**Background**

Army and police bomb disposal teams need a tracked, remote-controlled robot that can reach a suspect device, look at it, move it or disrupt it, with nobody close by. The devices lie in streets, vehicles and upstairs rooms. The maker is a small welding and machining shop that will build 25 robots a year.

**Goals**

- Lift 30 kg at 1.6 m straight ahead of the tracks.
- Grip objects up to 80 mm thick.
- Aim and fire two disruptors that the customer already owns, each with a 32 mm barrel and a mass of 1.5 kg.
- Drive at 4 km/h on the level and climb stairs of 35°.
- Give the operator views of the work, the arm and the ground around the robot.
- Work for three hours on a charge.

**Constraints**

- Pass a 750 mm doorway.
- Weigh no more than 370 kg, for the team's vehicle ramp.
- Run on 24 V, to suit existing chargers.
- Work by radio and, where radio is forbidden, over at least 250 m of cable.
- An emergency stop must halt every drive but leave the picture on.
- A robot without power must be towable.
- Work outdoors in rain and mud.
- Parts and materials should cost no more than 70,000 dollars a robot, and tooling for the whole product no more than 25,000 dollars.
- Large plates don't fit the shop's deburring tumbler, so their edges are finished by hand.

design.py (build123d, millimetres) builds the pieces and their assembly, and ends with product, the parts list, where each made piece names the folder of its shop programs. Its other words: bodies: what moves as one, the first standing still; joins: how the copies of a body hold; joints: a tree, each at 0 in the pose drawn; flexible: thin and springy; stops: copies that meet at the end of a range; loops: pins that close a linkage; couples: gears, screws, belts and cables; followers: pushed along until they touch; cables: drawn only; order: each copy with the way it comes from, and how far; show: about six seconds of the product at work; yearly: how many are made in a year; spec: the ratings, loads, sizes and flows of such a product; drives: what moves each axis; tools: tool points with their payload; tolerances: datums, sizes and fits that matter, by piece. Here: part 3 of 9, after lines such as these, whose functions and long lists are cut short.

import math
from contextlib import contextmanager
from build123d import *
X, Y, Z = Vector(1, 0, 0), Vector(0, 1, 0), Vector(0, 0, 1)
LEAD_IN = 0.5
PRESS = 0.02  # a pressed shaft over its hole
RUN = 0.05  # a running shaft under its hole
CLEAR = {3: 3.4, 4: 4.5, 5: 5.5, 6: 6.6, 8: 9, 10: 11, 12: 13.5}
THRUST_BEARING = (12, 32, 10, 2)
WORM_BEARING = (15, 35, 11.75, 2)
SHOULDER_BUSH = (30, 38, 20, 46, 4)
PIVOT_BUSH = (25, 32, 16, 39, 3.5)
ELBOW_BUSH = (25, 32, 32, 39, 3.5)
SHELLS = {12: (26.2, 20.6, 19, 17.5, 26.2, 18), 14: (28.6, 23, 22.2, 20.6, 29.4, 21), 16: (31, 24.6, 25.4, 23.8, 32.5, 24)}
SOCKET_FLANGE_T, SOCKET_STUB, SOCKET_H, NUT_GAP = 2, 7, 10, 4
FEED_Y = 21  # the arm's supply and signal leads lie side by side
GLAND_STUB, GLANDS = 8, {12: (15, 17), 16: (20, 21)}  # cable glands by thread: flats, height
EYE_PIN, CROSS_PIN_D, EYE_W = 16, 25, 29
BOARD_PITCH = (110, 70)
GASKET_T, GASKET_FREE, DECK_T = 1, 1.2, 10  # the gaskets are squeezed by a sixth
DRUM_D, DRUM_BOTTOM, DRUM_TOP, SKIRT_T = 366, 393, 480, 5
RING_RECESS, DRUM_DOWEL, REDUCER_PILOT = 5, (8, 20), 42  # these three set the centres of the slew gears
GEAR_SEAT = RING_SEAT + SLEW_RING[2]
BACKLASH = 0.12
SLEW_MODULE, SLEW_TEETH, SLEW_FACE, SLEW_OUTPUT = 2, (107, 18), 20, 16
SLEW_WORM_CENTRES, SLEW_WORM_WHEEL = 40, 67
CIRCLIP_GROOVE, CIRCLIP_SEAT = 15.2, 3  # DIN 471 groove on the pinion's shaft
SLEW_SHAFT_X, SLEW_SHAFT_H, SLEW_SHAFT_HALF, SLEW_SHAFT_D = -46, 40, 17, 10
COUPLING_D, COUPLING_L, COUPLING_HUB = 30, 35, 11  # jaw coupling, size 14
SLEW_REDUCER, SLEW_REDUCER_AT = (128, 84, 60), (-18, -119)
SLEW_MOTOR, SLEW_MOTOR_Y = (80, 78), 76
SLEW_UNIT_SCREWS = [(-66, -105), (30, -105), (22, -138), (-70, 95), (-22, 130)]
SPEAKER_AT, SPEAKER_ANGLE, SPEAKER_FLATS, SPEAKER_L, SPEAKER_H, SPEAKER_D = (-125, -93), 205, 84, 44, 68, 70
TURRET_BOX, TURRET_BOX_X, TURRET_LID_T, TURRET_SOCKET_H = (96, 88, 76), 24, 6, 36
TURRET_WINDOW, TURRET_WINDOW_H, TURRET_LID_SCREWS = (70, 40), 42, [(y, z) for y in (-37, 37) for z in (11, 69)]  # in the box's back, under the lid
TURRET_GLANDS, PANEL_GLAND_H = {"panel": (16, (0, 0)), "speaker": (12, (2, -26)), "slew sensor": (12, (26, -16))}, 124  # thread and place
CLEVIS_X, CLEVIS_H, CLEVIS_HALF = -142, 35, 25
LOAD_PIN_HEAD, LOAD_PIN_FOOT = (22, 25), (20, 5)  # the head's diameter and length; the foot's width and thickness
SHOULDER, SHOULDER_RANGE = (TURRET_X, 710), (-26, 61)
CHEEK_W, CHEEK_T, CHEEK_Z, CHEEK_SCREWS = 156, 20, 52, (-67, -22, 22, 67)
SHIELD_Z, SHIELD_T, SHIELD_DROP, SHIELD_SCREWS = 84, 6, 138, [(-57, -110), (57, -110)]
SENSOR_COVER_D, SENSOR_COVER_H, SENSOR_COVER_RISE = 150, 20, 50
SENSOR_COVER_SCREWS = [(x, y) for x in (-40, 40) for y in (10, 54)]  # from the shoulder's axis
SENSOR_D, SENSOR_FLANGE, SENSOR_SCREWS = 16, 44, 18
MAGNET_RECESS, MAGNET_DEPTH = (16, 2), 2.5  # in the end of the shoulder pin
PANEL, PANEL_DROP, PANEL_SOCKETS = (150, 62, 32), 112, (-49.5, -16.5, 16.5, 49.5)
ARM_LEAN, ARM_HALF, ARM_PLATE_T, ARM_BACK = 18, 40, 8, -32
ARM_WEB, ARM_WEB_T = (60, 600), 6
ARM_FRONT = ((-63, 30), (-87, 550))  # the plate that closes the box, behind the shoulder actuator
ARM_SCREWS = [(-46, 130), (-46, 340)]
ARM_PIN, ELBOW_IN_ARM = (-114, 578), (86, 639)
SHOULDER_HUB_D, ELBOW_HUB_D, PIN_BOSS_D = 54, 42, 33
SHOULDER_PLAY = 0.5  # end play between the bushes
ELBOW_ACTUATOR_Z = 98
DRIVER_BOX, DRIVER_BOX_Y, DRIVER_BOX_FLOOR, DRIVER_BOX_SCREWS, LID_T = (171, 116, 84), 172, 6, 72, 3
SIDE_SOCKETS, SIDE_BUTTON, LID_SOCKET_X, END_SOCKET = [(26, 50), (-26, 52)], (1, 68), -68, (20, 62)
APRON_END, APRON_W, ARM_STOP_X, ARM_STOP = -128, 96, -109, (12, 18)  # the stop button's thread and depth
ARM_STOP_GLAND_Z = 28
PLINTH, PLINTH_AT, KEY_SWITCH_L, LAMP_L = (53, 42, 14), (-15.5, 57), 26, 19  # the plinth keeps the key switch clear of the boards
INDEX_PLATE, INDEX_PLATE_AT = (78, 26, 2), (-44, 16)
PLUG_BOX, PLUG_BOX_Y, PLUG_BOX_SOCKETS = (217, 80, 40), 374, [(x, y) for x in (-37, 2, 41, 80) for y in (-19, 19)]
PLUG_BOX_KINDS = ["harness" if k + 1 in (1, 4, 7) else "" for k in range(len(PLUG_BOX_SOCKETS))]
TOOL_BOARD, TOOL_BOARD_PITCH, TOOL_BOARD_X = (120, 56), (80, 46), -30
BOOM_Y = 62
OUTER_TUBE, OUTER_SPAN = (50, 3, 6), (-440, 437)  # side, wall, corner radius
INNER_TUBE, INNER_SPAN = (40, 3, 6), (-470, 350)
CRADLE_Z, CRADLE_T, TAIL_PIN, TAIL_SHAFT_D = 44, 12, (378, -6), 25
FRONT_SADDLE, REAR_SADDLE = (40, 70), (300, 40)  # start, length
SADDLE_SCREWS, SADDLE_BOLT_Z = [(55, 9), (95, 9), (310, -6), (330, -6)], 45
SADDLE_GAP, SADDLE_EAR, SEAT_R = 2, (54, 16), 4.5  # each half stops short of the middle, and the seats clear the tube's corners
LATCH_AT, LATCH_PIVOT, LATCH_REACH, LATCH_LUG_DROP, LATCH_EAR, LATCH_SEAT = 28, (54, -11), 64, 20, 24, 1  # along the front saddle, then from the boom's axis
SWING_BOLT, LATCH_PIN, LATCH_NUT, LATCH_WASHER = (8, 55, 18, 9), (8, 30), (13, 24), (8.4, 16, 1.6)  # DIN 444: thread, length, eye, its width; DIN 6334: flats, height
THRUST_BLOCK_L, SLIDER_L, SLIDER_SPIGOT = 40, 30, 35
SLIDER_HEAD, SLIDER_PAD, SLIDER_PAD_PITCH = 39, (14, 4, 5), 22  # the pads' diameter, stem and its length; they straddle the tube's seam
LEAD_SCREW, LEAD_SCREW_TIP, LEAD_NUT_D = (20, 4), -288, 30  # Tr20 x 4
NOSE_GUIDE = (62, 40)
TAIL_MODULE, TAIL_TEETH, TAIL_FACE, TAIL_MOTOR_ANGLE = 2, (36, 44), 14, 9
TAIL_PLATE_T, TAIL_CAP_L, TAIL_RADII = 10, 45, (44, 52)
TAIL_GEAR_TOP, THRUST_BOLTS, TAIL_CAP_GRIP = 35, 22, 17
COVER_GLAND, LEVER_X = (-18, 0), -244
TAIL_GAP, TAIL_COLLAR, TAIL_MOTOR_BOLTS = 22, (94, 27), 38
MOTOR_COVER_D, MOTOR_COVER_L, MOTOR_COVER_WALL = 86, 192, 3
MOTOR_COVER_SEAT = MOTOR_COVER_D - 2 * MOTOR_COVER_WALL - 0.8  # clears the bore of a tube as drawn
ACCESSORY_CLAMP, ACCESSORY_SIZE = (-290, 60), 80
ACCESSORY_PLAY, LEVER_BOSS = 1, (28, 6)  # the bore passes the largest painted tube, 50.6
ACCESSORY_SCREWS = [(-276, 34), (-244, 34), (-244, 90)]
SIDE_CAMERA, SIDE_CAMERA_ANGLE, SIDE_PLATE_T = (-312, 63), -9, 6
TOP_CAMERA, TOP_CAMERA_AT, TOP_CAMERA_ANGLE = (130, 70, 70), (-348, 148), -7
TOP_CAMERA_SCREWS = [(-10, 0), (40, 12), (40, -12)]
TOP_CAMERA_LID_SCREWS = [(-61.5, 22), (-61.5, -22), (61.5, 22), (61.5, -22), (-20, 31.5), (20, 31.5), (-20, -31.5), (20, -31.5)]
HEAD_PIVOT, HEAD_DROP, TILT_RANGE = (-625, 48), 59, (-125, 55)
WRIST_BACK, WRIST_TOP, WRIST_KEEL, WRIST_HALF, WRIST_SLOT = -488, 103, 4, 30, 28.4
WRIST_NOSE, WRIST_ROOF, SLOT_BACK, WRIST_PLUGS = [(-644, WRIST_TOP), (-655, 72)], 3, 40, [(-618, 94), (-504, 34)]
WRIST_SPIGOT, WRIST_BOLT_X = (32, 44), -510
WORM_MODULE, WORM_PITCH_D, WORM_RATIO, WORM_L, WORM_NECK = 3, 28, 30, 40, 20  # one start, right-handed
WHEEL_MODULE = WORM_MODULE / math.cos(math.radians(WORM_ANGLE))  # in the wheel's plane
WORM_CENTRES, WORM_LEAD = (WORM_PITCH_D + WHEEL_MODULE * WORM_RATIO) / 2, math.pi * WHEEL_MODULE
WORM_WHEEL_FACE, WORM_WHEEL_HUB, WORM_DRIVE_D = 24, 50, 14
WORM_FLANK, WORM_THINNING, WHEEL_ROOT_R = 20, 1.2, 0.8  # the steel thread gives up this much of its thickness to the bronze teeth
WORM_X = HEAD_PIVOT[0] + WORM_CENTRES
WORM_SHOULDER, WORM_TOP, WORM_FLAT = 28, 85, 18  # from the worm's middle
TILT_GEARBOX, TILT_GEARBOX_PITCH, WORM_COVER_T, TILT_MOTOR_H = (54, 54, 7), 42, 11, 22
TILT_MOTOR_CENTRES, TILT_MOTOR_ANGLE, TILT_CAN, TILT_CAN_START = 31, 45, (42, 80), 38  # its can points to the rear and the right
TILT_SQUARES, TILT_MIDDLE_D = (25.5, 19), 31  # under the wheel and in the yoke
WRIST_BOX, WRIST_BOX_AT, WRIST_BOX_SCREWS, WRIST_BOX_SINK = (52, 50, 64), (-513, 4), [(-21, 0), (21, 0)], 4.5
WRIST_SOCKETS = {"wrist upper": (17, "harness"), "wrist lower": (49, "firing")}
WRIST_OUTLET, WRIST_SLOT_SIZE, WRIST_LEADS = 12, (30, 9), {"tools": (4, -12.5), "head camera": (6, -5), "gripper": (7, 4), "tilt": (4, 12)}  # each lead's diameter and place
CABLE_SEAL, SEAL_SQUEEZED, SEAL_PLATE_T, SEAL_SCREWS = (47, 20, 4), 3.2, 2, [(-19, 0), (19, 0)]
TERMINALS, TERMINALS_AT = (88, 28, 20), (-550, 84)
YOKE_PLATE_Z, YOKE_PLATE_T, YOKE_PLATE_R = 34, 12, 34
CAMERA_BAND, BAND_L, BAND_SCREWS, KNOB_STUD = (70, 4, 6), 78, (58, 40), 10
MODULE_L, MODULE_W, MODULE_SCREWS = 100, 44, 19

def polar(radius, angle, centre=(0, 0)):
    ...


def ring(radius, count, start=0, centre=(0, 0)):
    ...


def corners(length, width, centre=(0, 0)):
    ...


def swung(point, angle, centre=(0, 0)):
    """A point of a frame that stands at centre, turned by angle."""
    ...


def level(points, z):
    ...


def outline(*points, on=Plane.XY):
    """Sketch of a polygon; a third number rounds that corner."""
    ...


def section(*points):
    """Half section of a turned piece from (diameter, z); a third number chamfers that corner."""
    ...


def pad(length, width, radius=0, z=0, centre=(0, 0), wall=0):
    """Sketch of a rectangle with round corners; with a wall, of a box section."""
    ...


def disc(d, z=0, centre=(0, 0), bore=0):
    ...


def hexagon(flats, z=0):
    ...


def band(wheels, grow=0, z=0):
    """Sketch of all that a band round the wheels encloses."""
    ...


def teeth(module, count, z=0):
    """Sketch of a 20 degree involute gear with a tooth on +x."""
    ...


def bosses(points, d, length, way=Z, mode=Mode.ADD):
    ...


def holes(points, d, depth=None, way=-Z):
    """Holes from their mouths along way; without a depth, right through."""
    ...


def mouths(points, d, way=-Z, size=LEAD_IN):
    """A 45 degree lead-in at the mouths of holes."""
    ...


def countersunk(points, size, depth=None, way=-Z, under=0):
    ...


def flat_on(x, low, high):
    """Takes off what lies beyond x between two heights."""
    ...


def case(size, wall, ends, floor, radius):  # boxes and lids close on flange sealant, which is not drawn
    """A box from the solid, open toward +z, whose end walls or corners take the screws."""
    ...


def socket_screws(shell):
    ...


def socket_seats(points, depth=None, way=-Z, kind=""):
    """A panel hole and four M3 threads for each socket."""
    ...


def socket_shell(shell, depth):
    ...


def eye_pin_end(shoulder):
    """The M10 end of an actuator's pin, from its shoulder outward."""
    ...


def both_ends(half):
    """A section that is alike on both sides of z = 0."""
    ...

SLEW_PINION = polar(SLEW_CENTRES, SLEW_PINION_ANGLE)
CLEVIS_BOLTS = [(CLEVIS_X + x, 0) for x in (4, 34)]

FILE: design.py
def octagon(length, width, cut, centre=(0, 0)):
    half = [(length / 2, cut - width / 2), (length / 2, width / 2 - cut), (length / 2 - cut, width / 2), (cut - length / 2, width / 2)]
    return [(centre[0] + s * x, centre[1] + s * y) for s in (1, -1) for x, y in half]


def make_slew_reducer_case():
    length, width, height = SLEW_REDUCER
    with BuildPart() as box:
        extrude(outline(*octagon(length, width, 24, SLEW_REDUCER_AT)), height - 8)
        extrude(outline(*octagon(length + 2, width + 2, 24, SLEW_REDUCER_AT), on=Plane.XY.offset(height - 8)), 8)
        bosses(level(corners(76, 64, SLEW_REDUCER_AT), height), 8, 2)
        bosses([SLEW_PINION], REDUCER_PILOT - RUN, 8, -Z)
        holes([(*SLEW_PINION, -8)], 20.1, 38, Z)
        holes([(SLEW_SHAFT_X, SLEW_REDUCER_AT[1] + width / 2, SLEW_SHAFT_H)], 10.1, 56, -Y)
        holes([(*SLEW_PINION, 30)], SLEW_WORM_WHEEL + 1, 16, Z)
        holes(level(SLEW_UNIT_SCREWS[:3], 0), 6, 16, Z)
    return box.part


def make_slew_reducer_output():
    low, shoulder = GEAR_SEAT + 1.5 - DRUM_TOP, GEAR_SEAT + 2.5 + SLEW_FACE - DRUM_TOP
    with BuildPart() as shaft:
        revolve(section((0, low), (SLEW_OUTPUT + PRESS, low, LEAD_IN), (SLEW_OUTPUT + PRESS, shoulder), (20, shoulder), (20, 30.2), (SLEW_WORM_WHEEL, 30.2), (SLEW_WORM_WHEEL, 45.8), (0, 45.8)))
        extrude(disc(20, z=low + CIRCLIP_SEAT + 0.05, bore=CIRCLIP_GROOVE), -1.1, mode=Mode.SUBTRACT)
        extrude(pad(5, 5, z=low + CIRCLIP_SEAT + 0.5, centre=(SLEW_OUTPUT / 2 - 0.5, 0)), 17)  # key
    return shaft.part


def make_flatted_shaft(d, inside, length, flat):
    """A motor's or reducer's shaft: inside its case below z = 0, with a flat at its end."""
    with BuildPart() as shaft:
        revolve(section((0, -inside), (d, -inside), (d, length, LEAD_IN), (0, length)))
        flat_on(d / 2 - 1, length - flat, length)
    return shaft.part


def make_slew_motor_case():
    d, length = SLEW_MOTOR
    with BuildPart() as motor:
        with BuildSketch():
            Circle(d / 2)
            with Locations((0, -SLEW_SHAFT_H / 2)):
                Rectangle(d, SLEW_SHAFT_H)
        extrude(amount=-length)
        chamfer(motor.edges().group_by(Axis.Z)[0], 2)
        holes([(0, 0, 0)], 10.1, 30)
        holes([(x - SLEW_SHAFT_X, -SLEW_SHAFT_H, SLEW_MOTOR_Y - y) for x, y in SLEW_UNIT_SCREWS[3:]], 6, 16, Y)
    return motor.part


def make_slew_cross_shaft():
    """Floats between two flexible couplings, which together take 0.8 of offset between motor and reducer."""
    with BuildPart() as shaft:
        revolve(section(*both_ends([(SLEW_SHAFT_D, SLEW_SHAFT_HALF, LEAD_IN), (0, SLEW_SHAFT_HALF)])))
        for start in (-SLEW_SHAFT_HALF, SLEW_SHAFT_HALF - COUPLING_HUB):
            flat_on(SLEW_SHAFT_D / 2 - 1, start, start + COUPLING_HUB)
    return shaft.part


def coupling_screws(radius):
    return [(radius, 0, s * (COUPLING_L - COUPLING_HUB) / 2) for s in (-1, 1)]


def make_slew_coupling():
    jaws = COUPLING_L / 2 - COUPLING_HUB
    with BuildPart() as coupling:
        revolve(section(*both_ends([(COUPLING_D - 2, jaws), (COUPLING_D, jaws), (COUPLING_D, COUPLING_L / 2, LEAD_IN), (SLEW_SHAFT_D + PRESS, COUPLING_L / 2, LEAD_IN)])))
        holes(coupling_screws(COUPLING_D / 2), 4, COUPLING_D / 2, -X)
    return coupling.part


def cheek():
    height = SHOULDER[1] - DRUM_TOP
    extrude(band([(0, 0, CHEEK_W / 2), (0, -height, CHEEK_W / 2)]), CHEEK_T / 2, both=True)
    split(bisect_by=Plane.XZ.offset(height), keep=Keep.BOTTOM)
    extrude(band([(SLEW_SHAFT_X, SLEW_SHAFT_H - height, 10), (SLEW_SHAFT_X, -height, 10)]), CHEEK_T, both=True, mode=Mode.SUBTRACT)
    holes([(0, 0)], SHOULDER_BUSH[1])
    holes([(x, -height, 0) for x in CHEEK_SCREWS], 8, 24, Y)


def make_left_cheek():
    with BuildPart() as plate:
        cheek()
        mouths([(0, 0, -CHEEK_T / 2)], SHOULDER_BUSH[1], Z)
        holes(SHIELD_SCREWS, 10)
    return plate.part


def make_right_cheek():
    with BuildPart() as plate:
        cheek()
        mouths([(0, 0, CHEEK_T / 2)], SHOULDER_BUSH[1])
        holes([(0, DRUM_TOP + PANEL_GLAND_H - SHOULDER[1])], 16)
        holes(level(SENSOR_COVER_SCREWS + corners(PANEL[0] - 10, PANEL[1] - 12, (0, -PANEL_DROP)), -CHEEK_T / 2), 4, 13, Z)
    return plate.part


def make_shoulder_shield():
    with BuildPart() as shield:
        with BuildSketch():
            Circle(CHEEK_W / 2)
            with Locations((0, -SHIELD_DROP / 2)):
                Rectangle(CHEEK_W, SHIELD_DROP)
        extrude(amount=SHIELD_T)
        holes(SHIELD_SCREWS, CLEAR[10])
        holes([(-6, 48)], 7)
    return shield.part


def make_shield_spacer():
    with BuildPart() as spacer:
        extrude(band([(*p, 16) for p in SHIELD_SCREWS]), SHIELD_Z - CHEEK_Z - CHEEK_T)
        holes(SHIELD_SCREWS, CLEAR[10])
    return spacer.part


def sensor_cover_screws():
    return [(SENSOR_COVER_RISE - y, x) for x, y in SENSOR_COVER_SCREWS]


def make_sensor_cover():
    """Stands above the right cheek, where it guards the arm's plugs; the shoulder's axis lies toward +x."""
    with BuildPart() as cover:
        revolve(section((0, 0), (SENSOR_COVER_D, 0, LEAD_IN), (SENSOR_COVER_D, SENSOR_COVER_H, 2), (0, SENSOR_COVER_H)))
        holes([(SENSOR_COVER_RISE, 0)], SENSOR_D)
        holes(sensor_cover_screws(), CLEAR[4])
        holes(level(ring(SENSOR_SCREWS, 4, 45, (SENSOR_COVER_RISE, 0)), SENSOR_COVER_H), 3, 9)
    return cover.part


def make_shoulder_sensor():
    with BuildPart() as sensor:
        barrel = SHELLS[12][2]
        revolve(section((0, 2 - SENSOR_COVER_H), (SENSOR_D - 0.1, 2 - SENSOR_COVER_H, 1), (SENSOR_D - 0.1, 0), (SENSOR_FLANGE, 0), (SENSOR_FLANGE, SOCKET_FLANGE_T), (barrel, SOCKET_FLANGE_T), (barrel, SOCKET_H), (0, SOCKET_H)))
        holes(ring(SENSOR_SCREWS, 4, 45), CLEAR[3])
    return sensor.part


def make_sensor_magnet():
    with BuildPart() as magnet:
        extrude(disc(6), 3)
    return magnet.part


def make_turret_panel():
    with BuildPart() as panel:
        case(PANEL, 4, 11, 5, 8)
        holes(corners(PANEL[0] - 10, PANEL[1] - 12), CLEAR[4])
        socket_seats([(x, 0) for x in PANEL_SOCKETS])
    return panel.part


def make_turret_junction_box():
    """Stands upside down over the slip ring, whose leads are drawn out through the window to the sockets in the lid."""
    length, _, height = TURRET_BOX
    with BuildPart() as box:
        case(TURRET_BOX, 4, 11, 5, 12)
        holes(level(corners(length - 10, 60), height), 5, 12)
        with BuildSketch(Plane.YZ.offset(length / 2)):
            with Locations((0, height - TURRET_WINDOW_H)):
                RectangleRounded(*TURRET_WINDOW, 6.5)
        extrude(amount=-15, mode=Mode.SUBTRACT)
        holes([(length / 2, y, height - z) for y, z in TURRET_LID_SCREWS], 4, 9.5, -X)
        for size, (x, y) in TURRET_GLANDS.values():
            holes([(x - TURRET_BOX_X, -y, 0)], size, 5, Z)
    return box.part


def make_turret_box_lid():
    _, width, height = TURRET_BOX
    with BuildPart() as lid:
        extrude(pad(width, height - 1, 4, centre=(0, (height + 1) / 2)), TURRET_LID_T)
        holes(TURRET_LID_SCREWS, CLEAR[4])
        for s, kind in ((-1, "power"), (1, "harness")):
            socket_seats([(s * FEED_Y, TURRET_SOCKET_H)], kind=kind)
    return lid.part


def make_turret_box_gasket():
    _, width, height = TURRET_BOX
    with BuildPart() as gasket:
        extrude(pad(width - 2, height - 1, 4, centre=(0, (height + 1) / 2)), GASKET_FREE)
        extrude(pad(*TURRET_WINDOW, 1, centre=(0, TURRET_WINDOW_H)), GASKET_FREE, mode=Mode.SUBTRACT)
        holes(TURRET_LID_SCREWS, CLEAR[4])
    return gasket.part


def make_actuator_clevis():
    with BuildPart() as clevis:
        extrude(outline((-18, 0), (48, 0), (48, 18, 3), (12, CLEVIS_H + 16, 12), (-18, CLEVIS_H + 16, 16)), CLEVIS_HALF, both=True)
        extrude(pad(120, 60, centre=(0, 43)), EYE_W / 2 + 0.2, both=True, mode=Mode.SUBTRACT)
        holes([(0, CLEVIS_H)], EYE_PIN)
        holes([(x - CLEVIS_X, 0, 0) for x, _ in CLEVIS_BOLTS], 10, 13, Y)
    return clevis.part


def make_load_pin():
    """Measures the shoulder actuator's force in one direction, 30 degrees forward of upright, which is the middle of the actuator's swing.
    Its foot stands just over the drum's top, so that it can't turn."""
    (d, length), (width, thickness) = LOAD_PIN_HEAD, LOAD_PIN_FOOT
    with BuildPart() as pin:
        revolve(section((0, -CLEVIS_HALF - length), (d, -CLEVIS_HALF - length, 1), (d, -CLEVIS_HALF), (EYE_PIN - RUN, -CLEVIS_HALF), *eye_pin_end(CLEVIS_HALF - 1)))
        extrude(pad(width, CLEVIS_H - 0.3, z=-CLEVIS_HALF - thickness, centre=(0, (0.3 - CLEVIS_H) / 2)), thickness)
    return pin.part


def make_speaker_housing():
    rim = octagon(SPEAKER_FLATS, SPEAKER_FLATS, 24)
    with BuildPart() as housing:
        extrude(outline(*rim[:6], (-14, -46, 10), (-14, -SPEAKER_H), (14, -SPEAKER_H), (14, -46, 10)), SPEAKER_L / 2, both=True)
        holes([(0, 0, SPEAKER_L / 2)], SPEAKER_D, SPEAKER_L - 6)
        mouths([(0, 0, SPEAKER_L / 2)], SPEAKER_D)
        holes([(0, 20)], 6.5)
        holes([(0, -SPEAKER_H, z) for z in (-14, 14)], 5, 14, Y)
    return housing.part


def make_speaker():
    with BuildPart() as speaker:
        revolve(section((0, -30), (40, -30), (SPEAKER_D - 0.2, -12), (SPEAKER_D - 0.2, 0), (SPEAKER_FLATS - 2, 0), (SPEAKER_FLATS - 2, 5, 2), (50, 8), (0, 9)))
    return speaker.part


# Lower arm


def make_arm_plate():
    x, y = ELBOW_IN_ARM
    with BuildPart() as plate:
        with BuildSketch():
            add(outline((-55, -55, 48), (48, -55, 48), (48, 40, 30), (ARM_BACK, 80, 6), (ARM_BACK, 535, 40), (x + 14, y - 22), (x - 2, y + 25.5), (20, 657, 40), (-120, 626, 25), (-138, 590, 25)))
            with Locations(ELBOW_IN_ARM):
                Circle(26.5)
        extrude(amount=ARM_PLATE_T / 2, both=True)
        holes([(0, 0)], SHOULDER_HUB_D + 0.3)
        holes([ELBOW_IN_ARM], ELBOW_HUB_D + 0.3)
        holes([ARM_PIN], PIN_BOSS_D + 0.3)
        holes(ARM_SCREWS, 5)
    return plate.part


def plug_box_screws():
    return corners(PLUG_BOX[0] - 12, 44)


def make_arm_web():
    with BuildPart() as web:
        extrude(pad(ARM_WEB[1] - ARM_WEB[0], 2 * (ARM_HALF - ARM_PLATE_T), centre=(sum(ARM_WEB) / 2, 0)), -ARM_WEB_T)
        holes([(DRIVER_BOX_Y + s * DRIVER_BOX_SCREWS, 0) for s in (-1, 1)], 6)
        holes([(PLUG_BOX_Y + x, y) for x, y in plug_box_screws()], 4)
        holes(corners(*TOOL_BOARD_PITCH, (PLUG_BOX_Y + TOOL_BOARD_X, 0)), 3)
    return web.part


def make_arm_front_plate():
    length = math.dist(*ARM_FRONT)
    with BuildPart() as plate:
        extrude(pad(length, 2 * (ARM_HALF - ARM_PLATE_T), centre=(length / 2, 0)), -ARM_WEB_T)
    return plate.part


def make_shoulder_hub():
    half = CHEEK_Z - SHOULDER_BUSH[4] - SHOULDER_PLAY / 2
    with BuildPart() as hub:
        revolve(section(*both_ends([(SHOULDER_HUB_D, half, 1), (SHOULDER_BUSH[0], half, LEAD_IN)])))
        holes([(SHOULDER_HUB_D / 2, 0, 0)], 8, SHOULDER_HUB_D / 2, -X)
    return hub.part


def make_elbow_hub():
    with BuildPart() as hub:
        revolve(section(*both_ends([(ELBOW_HUB_D, CRADLE_Z - ELBOW_BUSH[4] - 0.1, LEAD_IN), (ELBOW_BUSH[1], CRADLE_Z - ELBOW_BUSH[4] - 0.1, LEAD_IN)])))
    return hub.part


def make_pin_boss():
    inner, outer = EYE_W / 2 + 0.2, ELBOW_ACTUATOR_Z - EYE_W / 2 - 0.2
    with BuildPart() as boss:
        revolve(section((CROSS_PIN_D, inner, LEAD_IN), (PIN_BOSS_D, inner, 1), (PIN_BOSS_D, outer, 1), (CROSS_PIN_D, outer, LEAD_IN)))
    return boss.part


def trunnion(d):
    """Half section of a shaft that carries an elbow actuator on each end."""
    shoulder = ELBOW_ACTUATOR_Z - EYE_W / 2 - 0.2
    return section(*both_ends([(d, shoulder, 1), (EYE_PIN - RUN, shoulder), *eye_pin_end(shoulder + EYE_W + 0.4)]))


def make_arm_cross_pin():
    with BuildPart() as pin:
        revolve(trunnion(CROSS_PIN_D - RUN))
    return pin.part


def make_shoulder_pin():
    """The sensor's magnet stands free in a recess, so that the steel doesn't short its field."""
    half = CHEEK_Z + CHEEK_T
    with BuildPart() as pin:
        revolve(section(*both_ends([(SHOULDER_BUSH[0] - RUN, half, 1), (0, half)])))
        flat_on(SHOULDER_BUSH[0] / 2 - 2, -7, 7)
        holes([(0, 0, -half)], *MAGNET_RECESS, Z)
        holes([(0, 0, -half)], 6, MAGNET_DEPTH, Z)
    return pin.part


def make_elbow_pin():
    half = CRADLE_Z + CRADLE_T
    with BuildPart() as pin:
        revolve(section(*both_ends([(ELBOW_BUSH[0] - RUN, half, 1), (0, half)])))
        for s in (-1, 1):
            holes([(0, 0, s * half)], 8, 20, -s * Z)
    return pin.part


def driver_lid_screws():
    return corners(DRIVER_BOX[0] - 12, DRIVER_BOX[1] - 12)


def end_socket(end, side):
    return (end * DRIVER_BOX[0] / 2, side * END_SOCKET[0], END_SOCKET[1])


def make_arm_driver_box():
    length, width, height = DRIVER_BOX
    with BuildPart() as box:
        case(DRIVER_BOX, 4, 4, DRIVER_BOX_FLOOR, 18)
        holes(level(driver_lid_screws(), height), 4, 12)
        holes([(s * DRIVER_BOX_SCREWS, 0) for s in (-1, 1)], CLEAR[6])
        holes(corners(*BOARD_PITCH), 3)
        for s in (-1, 1):
            socket_seats([(x, s * width / 2, z) for x, z in SIDE_SOCKETS], 4, -s * Y)
            holes([(SIDE_BUTTON[0], s * width / 2, SIDE_BUTTON[1])], 10, 4, -s * Y)
            for end in (-1, 1):
                socket_seats([end_socket(end, s)], 4, -end * X, "harness")
        holes([(-length / 2, 0, ARM_STOP_GLAND_Z)], 12, 4, X)
    return box.part


def make_arm_driver_lid():
    """Its apron reaches down between the cheeks, over the plugs in the box's lower end."""
    x, y = DRIVER_BOX[0] / 2, DRIVER_BOX[1] / 2
    half = [(x, y, 4), (-x, y, 4), (-x, APRON_W / 2, 3), (APRON_END, APRON_W / 2, 16)]
    with BuildPart() as lid:
        extrude(outline(*half, *[(u, -v, r) for u, v, r in half[::-1]]), LID_T + 1)
        holes(driver_lid_screws(), CLEAR[4])
        socket_seats([(LID_SOCKET_X, 0)])
        holes([(ARM_STOP_X, 0)], ARM_STOP[0])
    return lid.part


def make_arm_stop_button():
    d, depth = ARM_STOP
    with BuildPart() as button:
        revolve(section((0, -depth), (d - 2, -depth), (d - 2, -9), (d, -9), (d, 0), (17, 0), (17, 4, 1), (9, 4), (9, 8), (17, 8), (17, 18, 4), (0, 18)))
    return button.part


def make_arm_plug_box():
    with BuildPart() as box:
        case(PLUG_BOX, 4, 12, 5, 9)
        holes(plug_box_screws(), CLEAR[4])
        for (x, y), kind in zip(PLUG_BOX_SOCKETS, PLUG_BOX_KINDS):
            socket_seats([(x, -y)], kind=kind)
        socket_seats([(PLUG_BOX[0] / 2, 0, 20)], 12, -X, "firing")
    return box.part


def make_arming_lamp():
    with BuildPart() as lamp:
        revolve(section((0, -LAMP_L), (8, -LAMP_L), (8, -9), (10, -9), (10, 0), (14, 0), (14, 12, 3), (0, 12)))
    return lamp.part


def make_arming_switch():  # it lies under a dust cap
    with BuildPart() as switch:
        socket_shell(12, KEY_SWITCH_L)
        extrude(pad(8, 2, z=SOCKET_H), -18, mode=Mode.SUBTRACT)
    return switch.part


def make_switch_plinth():
    with BuildPart() as plinth:
        extrude(pad(*PLINTH[:2], 2, centre=PLINTH_AT), PLINTH[2] / 2, both=True)
        holes([SIDE_SOCKETS[1]], SHELLS[12][5])
        holes([Vector(SIDE_SOCKETS[1]) + Vector(p) for p in socket_screws(12)], CLEAR[3])
        holes([SIDE_BUTTON], 10)
    return plinth.part


def make_index_plate():
    with BuildPart() as plate:
        extrude(pad(*INDEX_PLATE[:2], 2), INDEX_PLATE[2])
    return plate.part


# Boom. Its tubes and what sits in them have z along the boom toward the tail, and x and y square to the tube's faces.
TAIL_MOTOR = polar(TAIL_MODULE * sum(TAIL_TEETH) / 2, 180 - TAIL_MOTOR_ANGLE)
TAIL_CASE = [(0, 0, TAIL_RADII[0]), (*TAIL_MOTOR, TAIL_RADII[1])]
TAIL_CAP_SCREWS = [swung((34, s * 39), 180 - TAIL_MOTOR_ANGLE) for s in (-1, 1)]
FACES = (X, Y, -X, -Y)


def diamond(side, radius):
    """Sketch of the boom's section, standing on its edge."""
    return outline(*[(*p, radius) for p in ring(side / math.sqrt(2), 4)])


def make_cradle_bar():
    x, y = TAIL_PIN
    with BuildPart() as bar:
        with BuildSketch():
            add(outline((0, -18), (x - 50, -18, 30), (x - 12, y - 20, 15), (x + 30, y - 20, 8), (x + 8, 22, 4), (0, 22)))
            Circle(26)
        extrude(amount=CRADLE_T / 2, both=True)
        holes([(0, 0)], PIVOT_BUSH[0])
        holes([TAIL_PIN], TAIL_SHAFT_D)
        holes(SADDLE_SCREWS, CLEAR[8])
    return bar.part


def make_tail_shaft():
    with BuildPart() as shaft:
        revolve(trunnion(TAIL_SHAFT_D + 2 * PRESS))
    return shaft.part


def saddle_threads(start, points):
    for s in (-1, 1):
        holes([(s * CRADLE_Z, y - BOOM_Y, x - start) for x, y in points], 8, 20, -s * X)


def mirrored(half):
    return half + [(-p[0], *p[1:]) for p in half[::-1]]


def latch_slots(width, root, floor):
    """A slot for a swing bolt on each side, open outward and upward."""
    with BuildSketch(Plane.XZ.offset(-floor)) as slots:
        with Locations(*[(s * (root + 20), LATCH_AT) for s in (-1, 1)]):
            SlotOverall(40, width)
    extrude(slots.sketch, -60, mode=Mode.SUBTRACT)


def make_front_saddle():
    (start, length), (x, y), (_, _, eye, width) = FRONT_SADDLE, LATCH_PIVOT, SWING_BOLT
    lug = [(CRADLE_Z, -LATCH_LUG_DROP - 12), (CRADLE_Z, -LATCH_LUG_DROP, 6), (LATCH_REACH, -LATCH_LUG_DROP, 8), (LATCH_REACH, -SADDLE_GAP, 2)]
    with BuildPart() as saddle:
        extrude(outline(*mirrored([(CRADLE_Z, -BOOM_Y - 2, 2), (CRADLE_Z, -SADDLE_GAP)])), length)
        extrude(outline(*mirrored(lug), on=Plane.XY.offset(LATCH_AT)), LATCH_PIN[1] / 2, both=True)
        extrude(diamond(OUTER_TUBE[0], OUTER_TUBE[2] - 0.5), length, mode=Mode.SUBTRACT)
        latch_slots(width + 1, x - eye / 2 - 6, -LATCH_LUG_DROP - 7)
        holes([(s * x, y) for s in (-1, 1)], LATCH_PIN[0])
        saddle_threads(start, SADDLE_SCREWS[:2])
    return saddle.part


def make_saddle_cap():
    """Two swing bolts pull it on to the tube; each washer sits in a recess, so that a bolt swings out only when its nut is slackened."""
    length, x, slope = FRONT_SADDLE[1], LATCH_PIVOT[0], 54
    with BuildPart() as cap:
        extrude(outline(*mirrored([(CRADLE_Z, SADDLE_GAP), (CRADLE_Z, slope - CRADLE_Z, 6), (12, slope - 12, 12)])), length)
        extrude(outline(*mirrored([(LATCH_REACH, SADDLE_GAP, 2), (LATCH_REACH, LATCH_EAR, 1), (slope - LATCH_EAR, LATCH_EAR, 8), (20, slope - 20)]), on=Plane.XY.offset(LATCH_AT)), LATCH_PIN[1] / 2, both=True)
        extrude(diamond(OUTER_TUBE[0], OUTER_TUBE[2] - 0.5), length, mode=Mode.SUBTRACT)
        holes([(s * x, LATCH_EAR, LATCH_AT) for s in (-1, 1)], LATCH_WASHER[1] + 1, LATCH_SEAT, -Y)
        latch_slots(CLEAR[8], x - CLEAR[8] / 2, 0)
    return cap.part


def make_swing_bolt():
    d, length, eye, width = SWING_BOLT
    with BuildPart() as bolt:
        revolve(section((0, 0), (d, 0), (d, length, 0.8), (0, length)))
        bosses([(0, -width / 2, 0)], eye, width, Y)
        holes([(0, 0, 0)], LATCH_PIN[0] + RUN, way=Y)
    return bolt.part


def make_latch_nut():
    flats, height = LATCH_NUT
    with BuildPart() as nut:
        extrude(hexagon(flats), height)
        revolve(section((SWING_BOLT[0], 0), (flats + 3, 0, 1.6), (flats + 3, height, 1.6), (SWING_BOLT[0], height)), mode=Mode.INTERSECT)
    return nut.part


def make_latch_washer():
    bore, outside, thickness = LATCH_WASHER
    with BuildPart() as washer:
        extrude(disc(outside, bore=bore), thickness)
    return washer.part


def make_rear_saddle_cap():
    (reach, top), length = SADDLE_EAR, REAR_SADDLE[1]
    with BuildPart() as cap:
        extrude(outline(*mirrored([(reach, SADDLE_GAP), (reach, top, 2), (35, top, 6), (14, 42, 12)])), length)
        extrude(diamond(OUTER_TUBE[0], SEAT_R), length, mode=Mode.SUBTRACT)
        holes([(s * SADDLE_BOLT_Z, 0, length / 2) for s in (-1, 1)], CLEAR[8], way=Y)
    return cap.part

def make_rear_saddle():
    """Split upright, since the motor lies along its left; the cap squeezes the tube from the right."""
    (start, length), top = REAR_SADDLE, SADDLE_EAR[0]
    foot = -BOOM_Y - 16
    with BuildPart() as saddle:
        extrude(outline((-CRADLE_Z, foot), (CRADLE_Z, foot), (CRADLE_Z, -top - 3, 2), (-SADDLE_GAP, -top - 3, 5.5), (-SADDLE_GAP, top), (-CRADLE_Z, top, 10)), length)
        extrude(diamond(OUTER_TUBE[0], SEAT_R), length, mode=Mode.SUBTRACT)
        holes([TAIL_MOTOR], MOTOR_COVER_D + 1)
        saddle_threads(start, SADDLE_SCREWS[2:])
        holes([(-SADDLE_GAP, s * SADDLE_BOLT_Z, length / 2) for s in (-1, 1)], 8, 18, -X)
    return saddle.part


def make_outer_boom():
    (side, wall, radius), (nose, tail) = OUTER_TUBE, OUTER_SPAN
    with BuildPart() as tube:
        extrude(pad(side, side, radius, nose, wall=wall), tail - nose)
        for face in FACES:
            holes([face * side / 2 + Z * (tail - 30)], CLEAR[6], wall, -face)
            holes([face * side / 2 + Z * (nose + 10)], 4, wall, -face)
    return tube.part


def make_inner_boom():
    (side, wall, radius), (nose, tail) = INNER_TUBE, INNER_SPAN
    with BuildPart() as tube:
        extrude(pad(side, side, radius, nose, wall=wall), tail - nose)
        for face in FACES:
            countersunk([face * side / 2 + Z * (tail - 20)], 4, wall, -face)
    return tube.part


def make_wrist_coupling():
    nose, inside = INNER_SPAN[0], INNER_TUBE[0] - 2 * INNER_TUBE[1] - 0.2
    with BuildPart() as coupling:
        revolve(section((0, WRIST_BACK - WRIST_SPIGOT[1]), (WRIST_SPIGOT[0] - RUN, WRIST_BACK - WRIST_SPIGOT[1], 1), (WRIST_SPIGOT[0] - RUN, WRIST_BACK), (54, WRIST_BACK, 1), (54, nose, 1), (inside, nose), (inside, nose + 30, 1), (0, nose + 30)))
        holes([(0, 0, WRIST_BOLT_X)], 8.2, way=X)
    return coupling.part


def make_nose_guide():
    """Its two bores are finished to the measured, painted tubes of each robot."""
    (size, length), side = NOSE_GUIDE, OUTER_TUBE[0]
    with BuildPart() as guide:
        extrude(pad(size, size, 10), length / 2, both=True)
        extrude(pad(side + 0.1, side + 0.1, 5.5), length, mode=Mode.SUBTRACT)
        extrude(pad(INNER_TUBE[0] + 0.3, INNER_TUBE[0] + 0.3, 5.5), -length, mode=Mode.SUBTRACT)
        for face in FACES:
            holes([face * size / 2 + Z * 10], CLEAR[4], 7, -face)
    return guide.part


def slider_pads():
    return [(face * SLIDER_HEAD / 2 + Z.cross(face) * s * SLIDER_PAD_PITCH / 2 + Z * SLIDER_L * (1 + abs(face.X)) / 3, face) for face in FACES for s in (-1, 1)]


def make_boom_slider():
    spigot = INNER_TUBE[0] - 2 * INNER_TUBE[1] - 0.2
    with BuildPart() as slider:
        extrude(pad(SLIDER_HEAD, SLIDER_HEAD, 1.5), SLIDER_L)
        extrude(pad(spigot, spigot, 4), -SLIDER_SPIGOT)
        holes([(0, 0)], LEAD_SCREW[0] + 1)
        holes([(0, 0, SLIDER_L)], LEAD_NUT_D, SLIDER_L - 2)
        for face in FACES:
            holes([face * spigot / 2 - Z * 20], 4, 8, -face)
        for point, face in slider_pads():
            holes([point], SLIDER_PAD[1], SLIDER_PAD[2] + 0.5, -face)
    return slider.part


def make_slider_pad():
    """Faced to the measured bore of the outer boom, less 0.2 a side."""
    (d, stem, length), height = SLIDER_PAD, (OUTER_TUBE[0] - SLIDER_HEAD) / 2 - OUTER_TUBE[1] - 0.2
    with BuildPart() as button:
        revolve(section((1.5, -length), (stem + 3 * PRESS, -length, LEAD_IN), (stem + 3 * PRESS, 0), (d, 0), (d, height, LEAD_IN), (1.5, height)))
    return button.part


def make_lead_nut():
    with BuildPart() as nut:
        revolve(section((LEAD_SCREW[0] + 0.1, -22), (LEAD_NUT_D, -22, 1), (LEAD_NUT_D, 0), (38, 0), (38, 10, 1), (LEAD_SCREW[0] + 0.1, 10)))
    return nut.part


def make_lead_screw():
    tip, shoulder = LEAD_SCREW_TIP - OUTER_SPAN[1], -2 * THRUST_BEARING[2]
    with BuildPart() as screw:
        revolve(section((0, tip), (LEAD_SCREW[0], tip, 2), (LEAD_SCREW[0], shoulder - 4), (16, shoulder - 4), (16, shoulder), (THRUST_BEARING[0], shoulder), (THRUST_BEARING[0], TAIL_GEAR_TOP - 1), (10, TAIL_GEAR_TOP - 1),
                        (10, TAIL_GEAR_TOP + 15, 1), (0, TAIL_GEAR_TOP + 15)))
        flat_on(5, 2, TAIL_GEAR_TOP - 1)
        holes([(0, 0, tip)], 8, 18, Z)
    return screw.part


def make_thrust_block():
    """The tubes' ends are dressed inside, seam and all, to take this block and the slider's spigot."""
    side = OUTER_TUBE[0] - 2 * OUTER_TUBE[1] - 0.1
    with BuildPart() as block:
        extrude(pad(side, side, 4), -THRUST_BLOCK_L)
        holes([(0, 0)], 24)
        holes([(0, 0, 0)], THRUST_BEARING[1], 2 * THRUST_BEARING[2])
        mouths([(0, 0, 0)], THRUST_BEARING[1])
        holes(level(ring(THRUST_BOLTS, 4, 45), 0), 5, 16)
        for face in FACES:
            holes([face * side / 2 - Z * 30], 6, 12, -face)
    return block.part


def make_tail_plate():
    with BuildPart() as plate:
        extrude(band(TAIL_CASE), TAIL_PLATE_T)
        holes([(0, 0), TAIL_MOTOR], 24)
        countersunk(level(ring(THRUST_BOLTS, 4), TAIL_PLATE_T), 5)
        countersunk(level(ring(TAIL_MOTOR_BOLTS, 5, 30, TAIL_MOTOR), TAIL_PLATE_T), 6)
        holes(TAIL_CAP_SCREWS, 4)
    return plate.part


def make_tail_cap():
    with BuildPart() as cap:
        extrude(band(TAIL_CASE), TAIL_CAP_L)
        with BuildSketch():
            for x, y, radius in TAIL_CASE:
                with Locations((x, y)):
                    Circle(radius - 3)
        extrude(amount=TAIL_CAP_L - 3, mode=Mode.SUBTRACT)
        holes(TAIL_CAP_SCREWS, CLEAR[4])
        holes(level(TAIL_CAP_SCREWS, TAIL_CAP_L), 8, TAIL_CAP_L - TAIL_CAP_GRIP)
    return cap.part


def tail_gear(count, nose):
    extrude(teeth(TAIL_MODULE, count, TAIL_GEAR_TOP), -TAIL_FACE)
    bosses([(0, 0, TAIL_GEAR_TOP)], 28, TAIL_GEAR_TOP - TAIL_PLATE_T - 1, -Z)
    if nose:
        bosses([(0, 0, 0)], 17, TAIL_GEAR_TOP)
    holes([(0, 0)], 12)
    mouths([(0, 0, 0 if nose else TAIL_PLATE_T + 1)], 12, Z)
    holes([(14, 0, TAIL_PLATE_T + 6)], 5, 14, -X)


def make_screw_gear():
    with BuildPart() as gear:
        tail_gear(TAIL_TEETH[0], True)
    return gear.part


def make_motor_gear():
    with BuildPart() as gear:
        tail_gear(TAIL_TEETH[1], False)
    return gear.part


def make_motor_pillar():
    with BuildPart() as pillar:
        revolve(section((CLEAR[6], 0), (16, 0, LEAD_IN), (16, TAIL_GAP, LEAD_IN), (CLEAR[6], TAIL_GAP)))
    return pillar.part


def cover_screws(z, d):
    """Mouths and outward directions of the radial screws round the motor cover."""
    return [((*polar(d / 2, angle), z), Vector(polar(1, angle))) for angle in (135, 215)]


def make_telescope_motor_case():
    (collar, length), seat = TAIL_COLLAR, MOTOR_COVER_SEAT
    with BuildPart() as motor:
        revolve(section((0, -195), (72, -195, 3), (72, -length - 30), (seat, -length - 30, 1), (seat, -length), (collar, -length, 1), (collar, 0, 1), (12.1, 0), (12.1, -30), (0, -30)))
        holes(level(ring(TAIL_MOTOR_BOLTS, 5, 30), 0), 6, 16)
        for point, way in cover_screws(-length - 16, seat + 0.1):
            holes([point], 5, 10, -way)
    return motor.part


def make_motor_cover():
    with BuildPart() as cover:
        extrude(disc(MOTOR_COVER_D, bore=MOTOR_COVER_D - 2 * MOTOR_COVER_WALL), -MOTOR_COVER_L)
        for point, way in cover_screws(-16, MOTOR_COVER_D) + cover_screws(7 - MOTOR_COVER_L, MOTOR_COVER_D):
            holes([point], CLEAR[5], 5, -way)
    return cover.part


def make_motor_cover_end():
    with BuildPart() as end:
        revolve(section((0, -2), (MOTOR_COVER_D, -2, LEAD_IN), (MOTOR_COVER_D, 0), (MOTOR_COVER_SEAT, 0), (MOTOR_COVER_SEAT, 13, 1), (0, 13)))
        holes([COVER_GLAND], 12)
        for point, way in cover_screws(7, MOTOR_COVER_SEAT + 0.1):
            holes([point], 5, 12, -way)
    return end.part


def make_cable_gland(size, grips):
    flats, height = GLANDS[size]
    with BuildPart() as fitting:
        extrude(hexagon(flats), height - 7)
        revolve(section((0, -GLAND_STUB), (size, -GLAND_STUB), (size, height - 7), (flats - 1, height - 7), (flats - 1, height, 2), (0, height)))
        holes([(0, 0)], grips)
    return fitting.part


def make_accessory_clamp():
    """The lever's screw presses the tube into the lower vee; all the bore's play lies above."""
    (start, length), half, (boss, rise) = ACCESSORY_CLAMP, ACCESSORY_SIZE / 2, LEVER_BOSS
    bore = Pos(0, ACCESSORY_PLAY / math.sqrt(2)) * diamond(OUTER_TUBE[0] + ACCESSORY_PLAY, SEAT_R)
    with BuildPart() as clamp:
        extrude(pad(ACCESSORY_SIZE, ACCESSORY_SIZE, 6), length)
        extrude(outline(*mirrored([(boss, half - 1), (boss, half), (boss / 2 + rise / 2, half, 7), (boss / 2 - rise / 2, half + rise, 2)]), on=Plane.XY.offset(length)), boss, dir=-Z)
        extrude(bore, length, mode=Mode.SUBTRACT)
        for s in (-1, 1):
            holes([(s * half, y - BOOM_Y, x - start) for x, y in ACCESSORY_SCREWS], 6, 15, -s * X)
        holes([(0, half + rise, LEVER_X - start)], 8, 12 + rise, -Y)
    return clamp.part


def make_clamping_lever():
    with BuildPart() as lever:
        revolve(section((0, 0), (8, 0, 1), (8, 16), (20, 16), (20, 29, 2), (0, 29)))
        extrude(outline((0, 17), (110, 30, 2), (109, 39, 2), (0, 27), on=Plane.XZ), 6, both=True)
    return lever.part


def make_side_camera_plate():
    with BuildPart() as plate:
        extrude(outline((-350, 26, 6), (-230, 22, 6), (-230, 102, 6), (-350, 98, 6)), SIDE_PLATE_T)
        countersunk(level(ACCESSORY_SCREWS, SIDE_PLATE_T), 6)
        holes([swung(p, SIDE_CAMERA_ANGLE, SIDE_CAMERA) for p in corners(*BAND_SCREWS)], 4)
    return plate.part


def top_camera_screws():
    return [swung(p, TOP_CAMERA_ANGLE, TOP_CAMERA_AT) for p in TOP_CAMERA_SCREWS]


def make_top_camera_disc():
    with BuildPart() as plate:
        with BuildSketch():
            add(outline((-290, 22, 6), (-230, 22, 6), (-230, 102, 6), (-300, 150), (-350, 110)))
            with Locations((-326, 140)):
                Circle(52)
        extrude(amount=-SIDE_PLATE_T)
        countersunk(level(ACCESSORY_SCREWS, -SIDE_PLATE_T), 6, way=Z)
        holes(top_camera_screws(), CLEAR[5])
    return plate.part


def make_top_camera_case():
    length, _, height = TOP_CAMERA
    with BuildPart() as box:
        case(TOP_CAMERA, 7, 7, 6, 8.5)
        holes(level(TOP_CAMERA_LID_SCREWS, height), 3, 10)
        holes(TOP_CAMERA_SCREWS, 5)
        socket_seats([(length / 2, 0, 38)], 7, -X)
        holes([(length / 2, 0, 38 + s * MODULE_SCREWS) for s in (-1, 1)], CLEAR[3], 7, -X)
        holes([(-length / 2, 0, 38)], 34, 7, X)
        holes([(-length / 2, 0, 38)], 42, 3, X)
    return box.part


def make_top_camera_lid():
    with BuildPart() as lid:
        extrude(pad(*TOP_CAMERA[:2], 4), LID_T)
        holes(TOP_CAMERA_LID_SCREWS, CLEAR[3])
    return lid.part


def make_round_window():
    with BuildPart() as window:
        extrude(disc(41.7), 3)
    return window.part


# Wrist

WORM_COVER_SCREW = (-TILT_GEARBOX_PITCH / 2, TILT_GEARBOX_PITCH / 2)
TILT_MOTOR_BOLTS = [p for p in corners(TILT_GEARBOX_PITCH, TILT_GEARBOX_PITCH) if p != WORM_COVER_SCREW]
WORM_TIP_D, WORM_ROOT_D = WORM_PITCH_D + 2 * WORM_MODULE, WORM_PITCH_D - 2.5 * WORM_MODULE
WHEEL_TIP_D = WHEEL_MODULE * (WORM_RATIO + 2)


def terminal_screws():
    return [(TERMINALS_AT[0] + s * 38, TERMINALS_AT[1] - 6) for s in (-1, 1)]


def make_wrist_body():
    (x, y), bore = HEAD_PIVOT, WORM_BEARING[1]
    with BuildPart() as body:
        extrude(outline((WRIST_BACK, 26, 3), (WRIST_BACK, WRIST_TOP), *[(*p, 2) for p in WRIST_NOSE], (WRIST_NOSE[1][0], y - 14, 16), (x + 10, WRIST_KEEL, 20), (WORM_X + 20, WRIST_KEEL, 10)), WRIST_HALF, both=True)
        with BuildSketch(Plane.YZ.offset(x)):
            RectangleRounded(2 * (WRIST_TOP - WRIST_ROOF), WRIST_SLOT, 8.5)
        extrude(amount=SLOT_BACK, both=True, mode=Mode.SUBTRACT)
        with BuildSketch(Plane.YZ.offset(x)):
            with Locations((y, 0)):
                RectangleRounded(2 * WORM_SHOULDER + 8, WRIST_SLOT - 0.4, 8.5)
        extrude(amount=WORM_X - x - 6, mode=Mode.SUBTRACT)
        holes([HEAD_PIVOT], PIVOT_BUSH[1])
        for s in (-1, 1):
            mouths([(x, y, s * WRIST_HALF)], PIVOT_BUSH[1], -s * Z)
        holes([(WORM_X, WRIST_TOP, 0)], bore, WRIST_TOP - y + WORM_SHOULDER + WORM_BEARING[2], -Y)
        holes([(WORM_X, y - WORM_SHOULDER - WORM_BEARING[2], 0)], 25, 1, -Y)  # clears the inner ring
        mouths([(WORM_X, WRIST_TOP, 0)], bore, -Y)
        holes([(WRIST_BACK, BOOM_Y, 0)], WRIST_SPIGOT[0], WRIST_SPIGOT[1] + 1, -X)
        mouths([(WRIST_BACK, BOOM_Y, 0)], WRIST_SPIGOT[0], -X)
        holes([(WRIST_BOLT_X, BOOM_Y)], 8.2)
        holes([(WORM_X + u, WRIST_TOP, -v) for u, v in (*TILT_MOTOR_BOLTS, WORM_COVER_SCREW)], 5, 15, -Y)
        holes([(WRIST_BOX_AT[0], WRIST_TOP, WRIST_BOX_AT[1] + u) for u, _ in WRIST_BOX_SCREWS], 4, 13, -Y)
        holes(level(terminal_screws() + WRIST_PLUGS, WRIST_HALF), 4, 10)
    return body.part


def worm_gap(d):
    """Width of the worm's groove at a diameter."""
    return WORM_LEAD / 2 + WORM_THINNING + BACKLASH + (d - WORM_PITCH_D) * math.tan(math.radians(WORM_FLANK))


def worm_blank(spare=0):
    """The turned worm's corners; spare is left on the journals for grinding."""
    journal, end, drive_end = WORM_BEARING[0] + PRESS / 2 + spare, WORM_SHOULDER + WORM_BEARING[2], WORM_DRIVE_D - PRESS
    middle = both_ends([(WORM_TIP_D, WORM_L / 2 - 2), (WORM_NECK, WORM_L / 2 + 2), (WORM_NECK, WORM_SHOULDER), (journal, WORM_SHOULDER)])
    return [(0, -end), (drive_end, -end), (journal, 1 + spare - end), *middle, (journal, end - spare), (drive_end, end + 1), (drive_end, WORM_TOP - LEAD_IN), (drive_end - 2 * LEAD_IN, WORM_TOP), (0, WORM_TOP)]


def make_tilt_worm():
    turns, over = 3, WORM_TIP_D + 1
    with BuildPart() as groove:
        with BuildLine():
            Helix(WORM_LEAD, WORM_LEAD, WORM_PITCH_D / 2)
        sweep(section(*both_ends([(WORM_ROOT_D, worm_gap(WORM_ROOT_D) / 2), (over, worm_gap(over) / 2)])), is_frenet=True)
    with BuildPart() as worm:
        revolve(section(*worm_blank()))
        for k in range(-turns, turns):
            add(Pos(0, 0, k * WORM_LEAD) * groove.part, mode=Mode.SUBTRACT)
        flat_on(WORM_DRIVE_D / 2 - 1.5, WORM_TOP - WORM_FLAT, WORM_TOP)
    return worm.part


def on_worm_wheel(z, lean, down=0):
    """The point in the wheel's plane z that mates with a point of the worm's thread, taken with backlash and a round crest.
    That point lies on the crest where its normal leans so from the worm's axis, or further down the flank."""
    flank, rise, (axial, radial) = math.radians(WORM_FLANK), WORM_LEAD / 2 / math.pi, polar(1, lean)
    crest = WORM_TIP_D / 2 + ((WORM_LEAD - worm_gap(WORM_TIP_D)) / 2 + BACKLASH - WHEEL_ROOT_R / math.cos(flank)) / math.tan(flank)
    r, along = crest + WHEEL_ROOT_R * radial - down, WHEEL_ROOT_R * axial + math.copysign(down * math.tan(flank), axial)
    reach = math.sqrt(r**2 - z**2)
    contact = (reach - WORM_PITCH_D / 2) * axial / (radial * reach / r + axial * rise * z / r**2)
    rolled = contact - along - rise * math.asin(z / r)
    return swung((WORM_CENTRES - reach, contact), -360 / WORM_RATIO * rolled / WORM_LEAD)


def wheel_gap(z):
    """Sketch of the gap between two teeth of the worm wheel, on +x."""
    depth = WORM_TIP_D / 2 - math.hypot(WORM_PITCH_D / 2 - 1.1 * WORM_MODULE, z)
    root = [on_worm_wheel(z, 90 + (90 - WORM_FLANK) * k) for k in (-1, -0.75, 0, 0.75, 1)]
    flanks = [[on_worm_wheel(z, lean, depth * k / 5) for k in range(6)] for lean in (WORM_FLANK, 180 - WORM_FLANK)]
    with BuildSketch(Plane.XY.offset(z)) as sketch:
        with BuildLine():
            for points in (root, *flanks):
                Spline(*points)
            Line(flanks[0][-1], flanks[1][-1])
        make_face()
    return sketch.sketch


def make_tilt_worm_wheel():
    """Its teeth are throated: they wrap the worm, and bear on it in lines across the face, in MoS2 grease."""
    with BuildPart() as gap:
        loft([wheel_gap((WORM_WHEEL_FACE + 1) * k / 10) for k in range(-5, 6)])
    with BuildPart() as wheel:
        extrude(disc(WHEEL_TIP_D), WORM_WHEEL_FACE / 2, both=True)
        with PolarLocations(0, WORM_RATIO, 180 / WORM_RATIO):
            add(gap.part, mode=Mode.SUBTRACT)
        extrude(disc(WORM_WHEEL_HUB), WRIST_SLOT / 2 - 0.2, both=True)
        extrude(pad(TILT_SQUARES[0], TILT_SQUARES[0]), WRIST_SLOT, both=True, mode=Mode.SUBTRACT)
    return wheel.part


def make_tilt_shaft():
    end, middle = YOKE_PLATE_Z + YOKE_PLATE_T - 0.3, WRIST_SLOT / 2 - 0.2
    with BuildPart() as shaft:
        revolve(section(*both_ends([(TILT_MIDDLE_D, middle, LEAD_IN), (PIVOT_BUSH[0] - RUN, middle), (PIVOT_BUSH[0] - RUN, end, 1), (0, end)])))
        for flats, low, high in ((TILT_SQUARES[0], -middle, middle), (TILT_SQUARES[1], YOKE_PLATE_Z, end), (TILT_SQUARES[1], -end, -YOKE_PLATE_Z)):
            extrude(pad(flats + 20 - RUN, flats + 20 - RUN, z=low, wall=10), high - low, mode=Mode.SUBTRACT)
        for s in (-1, 1):
            holes([(0, 0, s * end)], 8, 20, -s * Z)
    return shaft.part


def make_worm_cover():
    spigot = WRIST_TOP - HEAD_PIVOT[1] - WORM_SHOULDER - WORM_BEARING[2]
    with BuildPart() as cover:
        extrude(pad(*TILT_GEARBOX), WORM_COVER_T)
        extrude(disc(WORM_BEARING[1] - RUN), -spigot)
        holes([(0, 0)], 23)
        holes(TILT_MOTOR_BOLTS, CLEAR[5])
        countersunk([(*WORM_COVER_SCREW, WORM_COVER_T)], 5)
    return cover.part


def on_tilt_motor(along, up=TILT_MOTOR_H / 2):
    """A point on or over the axis of the tilt motor's own worm."""
    return (*swung((along, TILT_MOTOR_CENTRES), TILT_MOTOR_ANGLE), up)


def make_tilt_motor_case():
    way = Vector(polar(1, TILT_MOTOR_ANGLE))
    with BuildPart() as motor:
        bosses([on_tilt_motor(TILT_CAN_START)], *TILT_CAN, way)
        fillet(motor.edges().sort_by(Axis((0, 0, 0), way))[-1], 5)
        bosses([on_tilt_motor(-12)], 18, TILT_CAN_START + TILT_CAN[1] + 16, way)
        extrude(pad(*TILT_GEARBOX), TILT_MOTOR_H)
        bosses([(0, 0, TILT_MOTOR_H)], 30, 2)
        holes([(0, 0, 0)], 20.1, TILT_MOTOR_H - 2, Z)
        holes(TILT_MOTOR_BOLTS, CLEAR[5])
    return motor.part


def make_tilt_motor_output():
    foot, length = 1.5, TILT_MOTOR_H - 3.7
    with BuildPart() as sleeve:
        extrude(disc(20, foot, bore=WORM_DRIVE_D), length)
        extrude(pad(2, 10, z=foot, centre=(WORM_DRIVE_D / 2 - 0.5 + PRESS, 0)), length)
    return sleeve.part


def make_wrist_junction_box():
    _, depth, height = WRIST_BOX
    with BuildPart() as box:
        case(WRIST_BOX, 5, 10, 3, 8.5)
        holes(WRIST_BOX_SCREWS, CLEAR[4])
        holes(level(WRIST_BOX_SCREWS, 0), 7.5, WRIST_BOX_SINK, Z)
        holes(level(WRIST_BOX_SCREWS, height), 6, 35, -Z)
        for z, kind in WRIST_SOCKETS.values():
            socket_seats([(0, depth / 2, z)], 9, -Y, kind)
        with BuildSketch(Plane.XZ):
            with Locations((0, WRIST_OUTLET)):
                SlotOverall(*WRIST_SLOT_SIZE)
        extrude(amount=depth, mode=Mode.SUBTRACT)
        holes([(x, -depth / 2, WRIST_OUTLET) for x, _ in SEAL_SCREWS], 3, 8.5, Y)
    return box.part


def outlet_plate(thickness, play):
    extrude(pad(*CABLE_SEAL[:2], 3), thickness)
    holes(SEAL_SCREWS, CLEAR[3])
    for d, x in WRIST_LEADS.values():
        holes([(x, 0)], d + play)


def make_cable_seal():
    """Squeezed by a fifth under its plate, it closes on each lead and on the wrist box."""
    with BuildPart() as seal:
        outlet_plate(CABLE_SEAL[2], 0)
    return seal.part


def make_cable_seal_plate():
    with BuildPart() as plate:
        outlet_plate(SEAL_PLATE_T, 0.5)
    return plate.part


def make_tool_terminals():
    length, width, height = TERMINALS
    with BuildPart() as block:
        extrude(pad(length, width, 2), 6)
        extrude(pad(length, width / 2, 2, centre=(0, width / 4)), height)
        for k in range(8):
            extrude(pad(5, 9, centre=(8 * k - 28, -6)), height - 4)
        holes([(x - TERMINALS_AT[0], y - TERMINALS_AT[1]) for x, y in terminal_screws()], CLEAR[4])
    return block.part
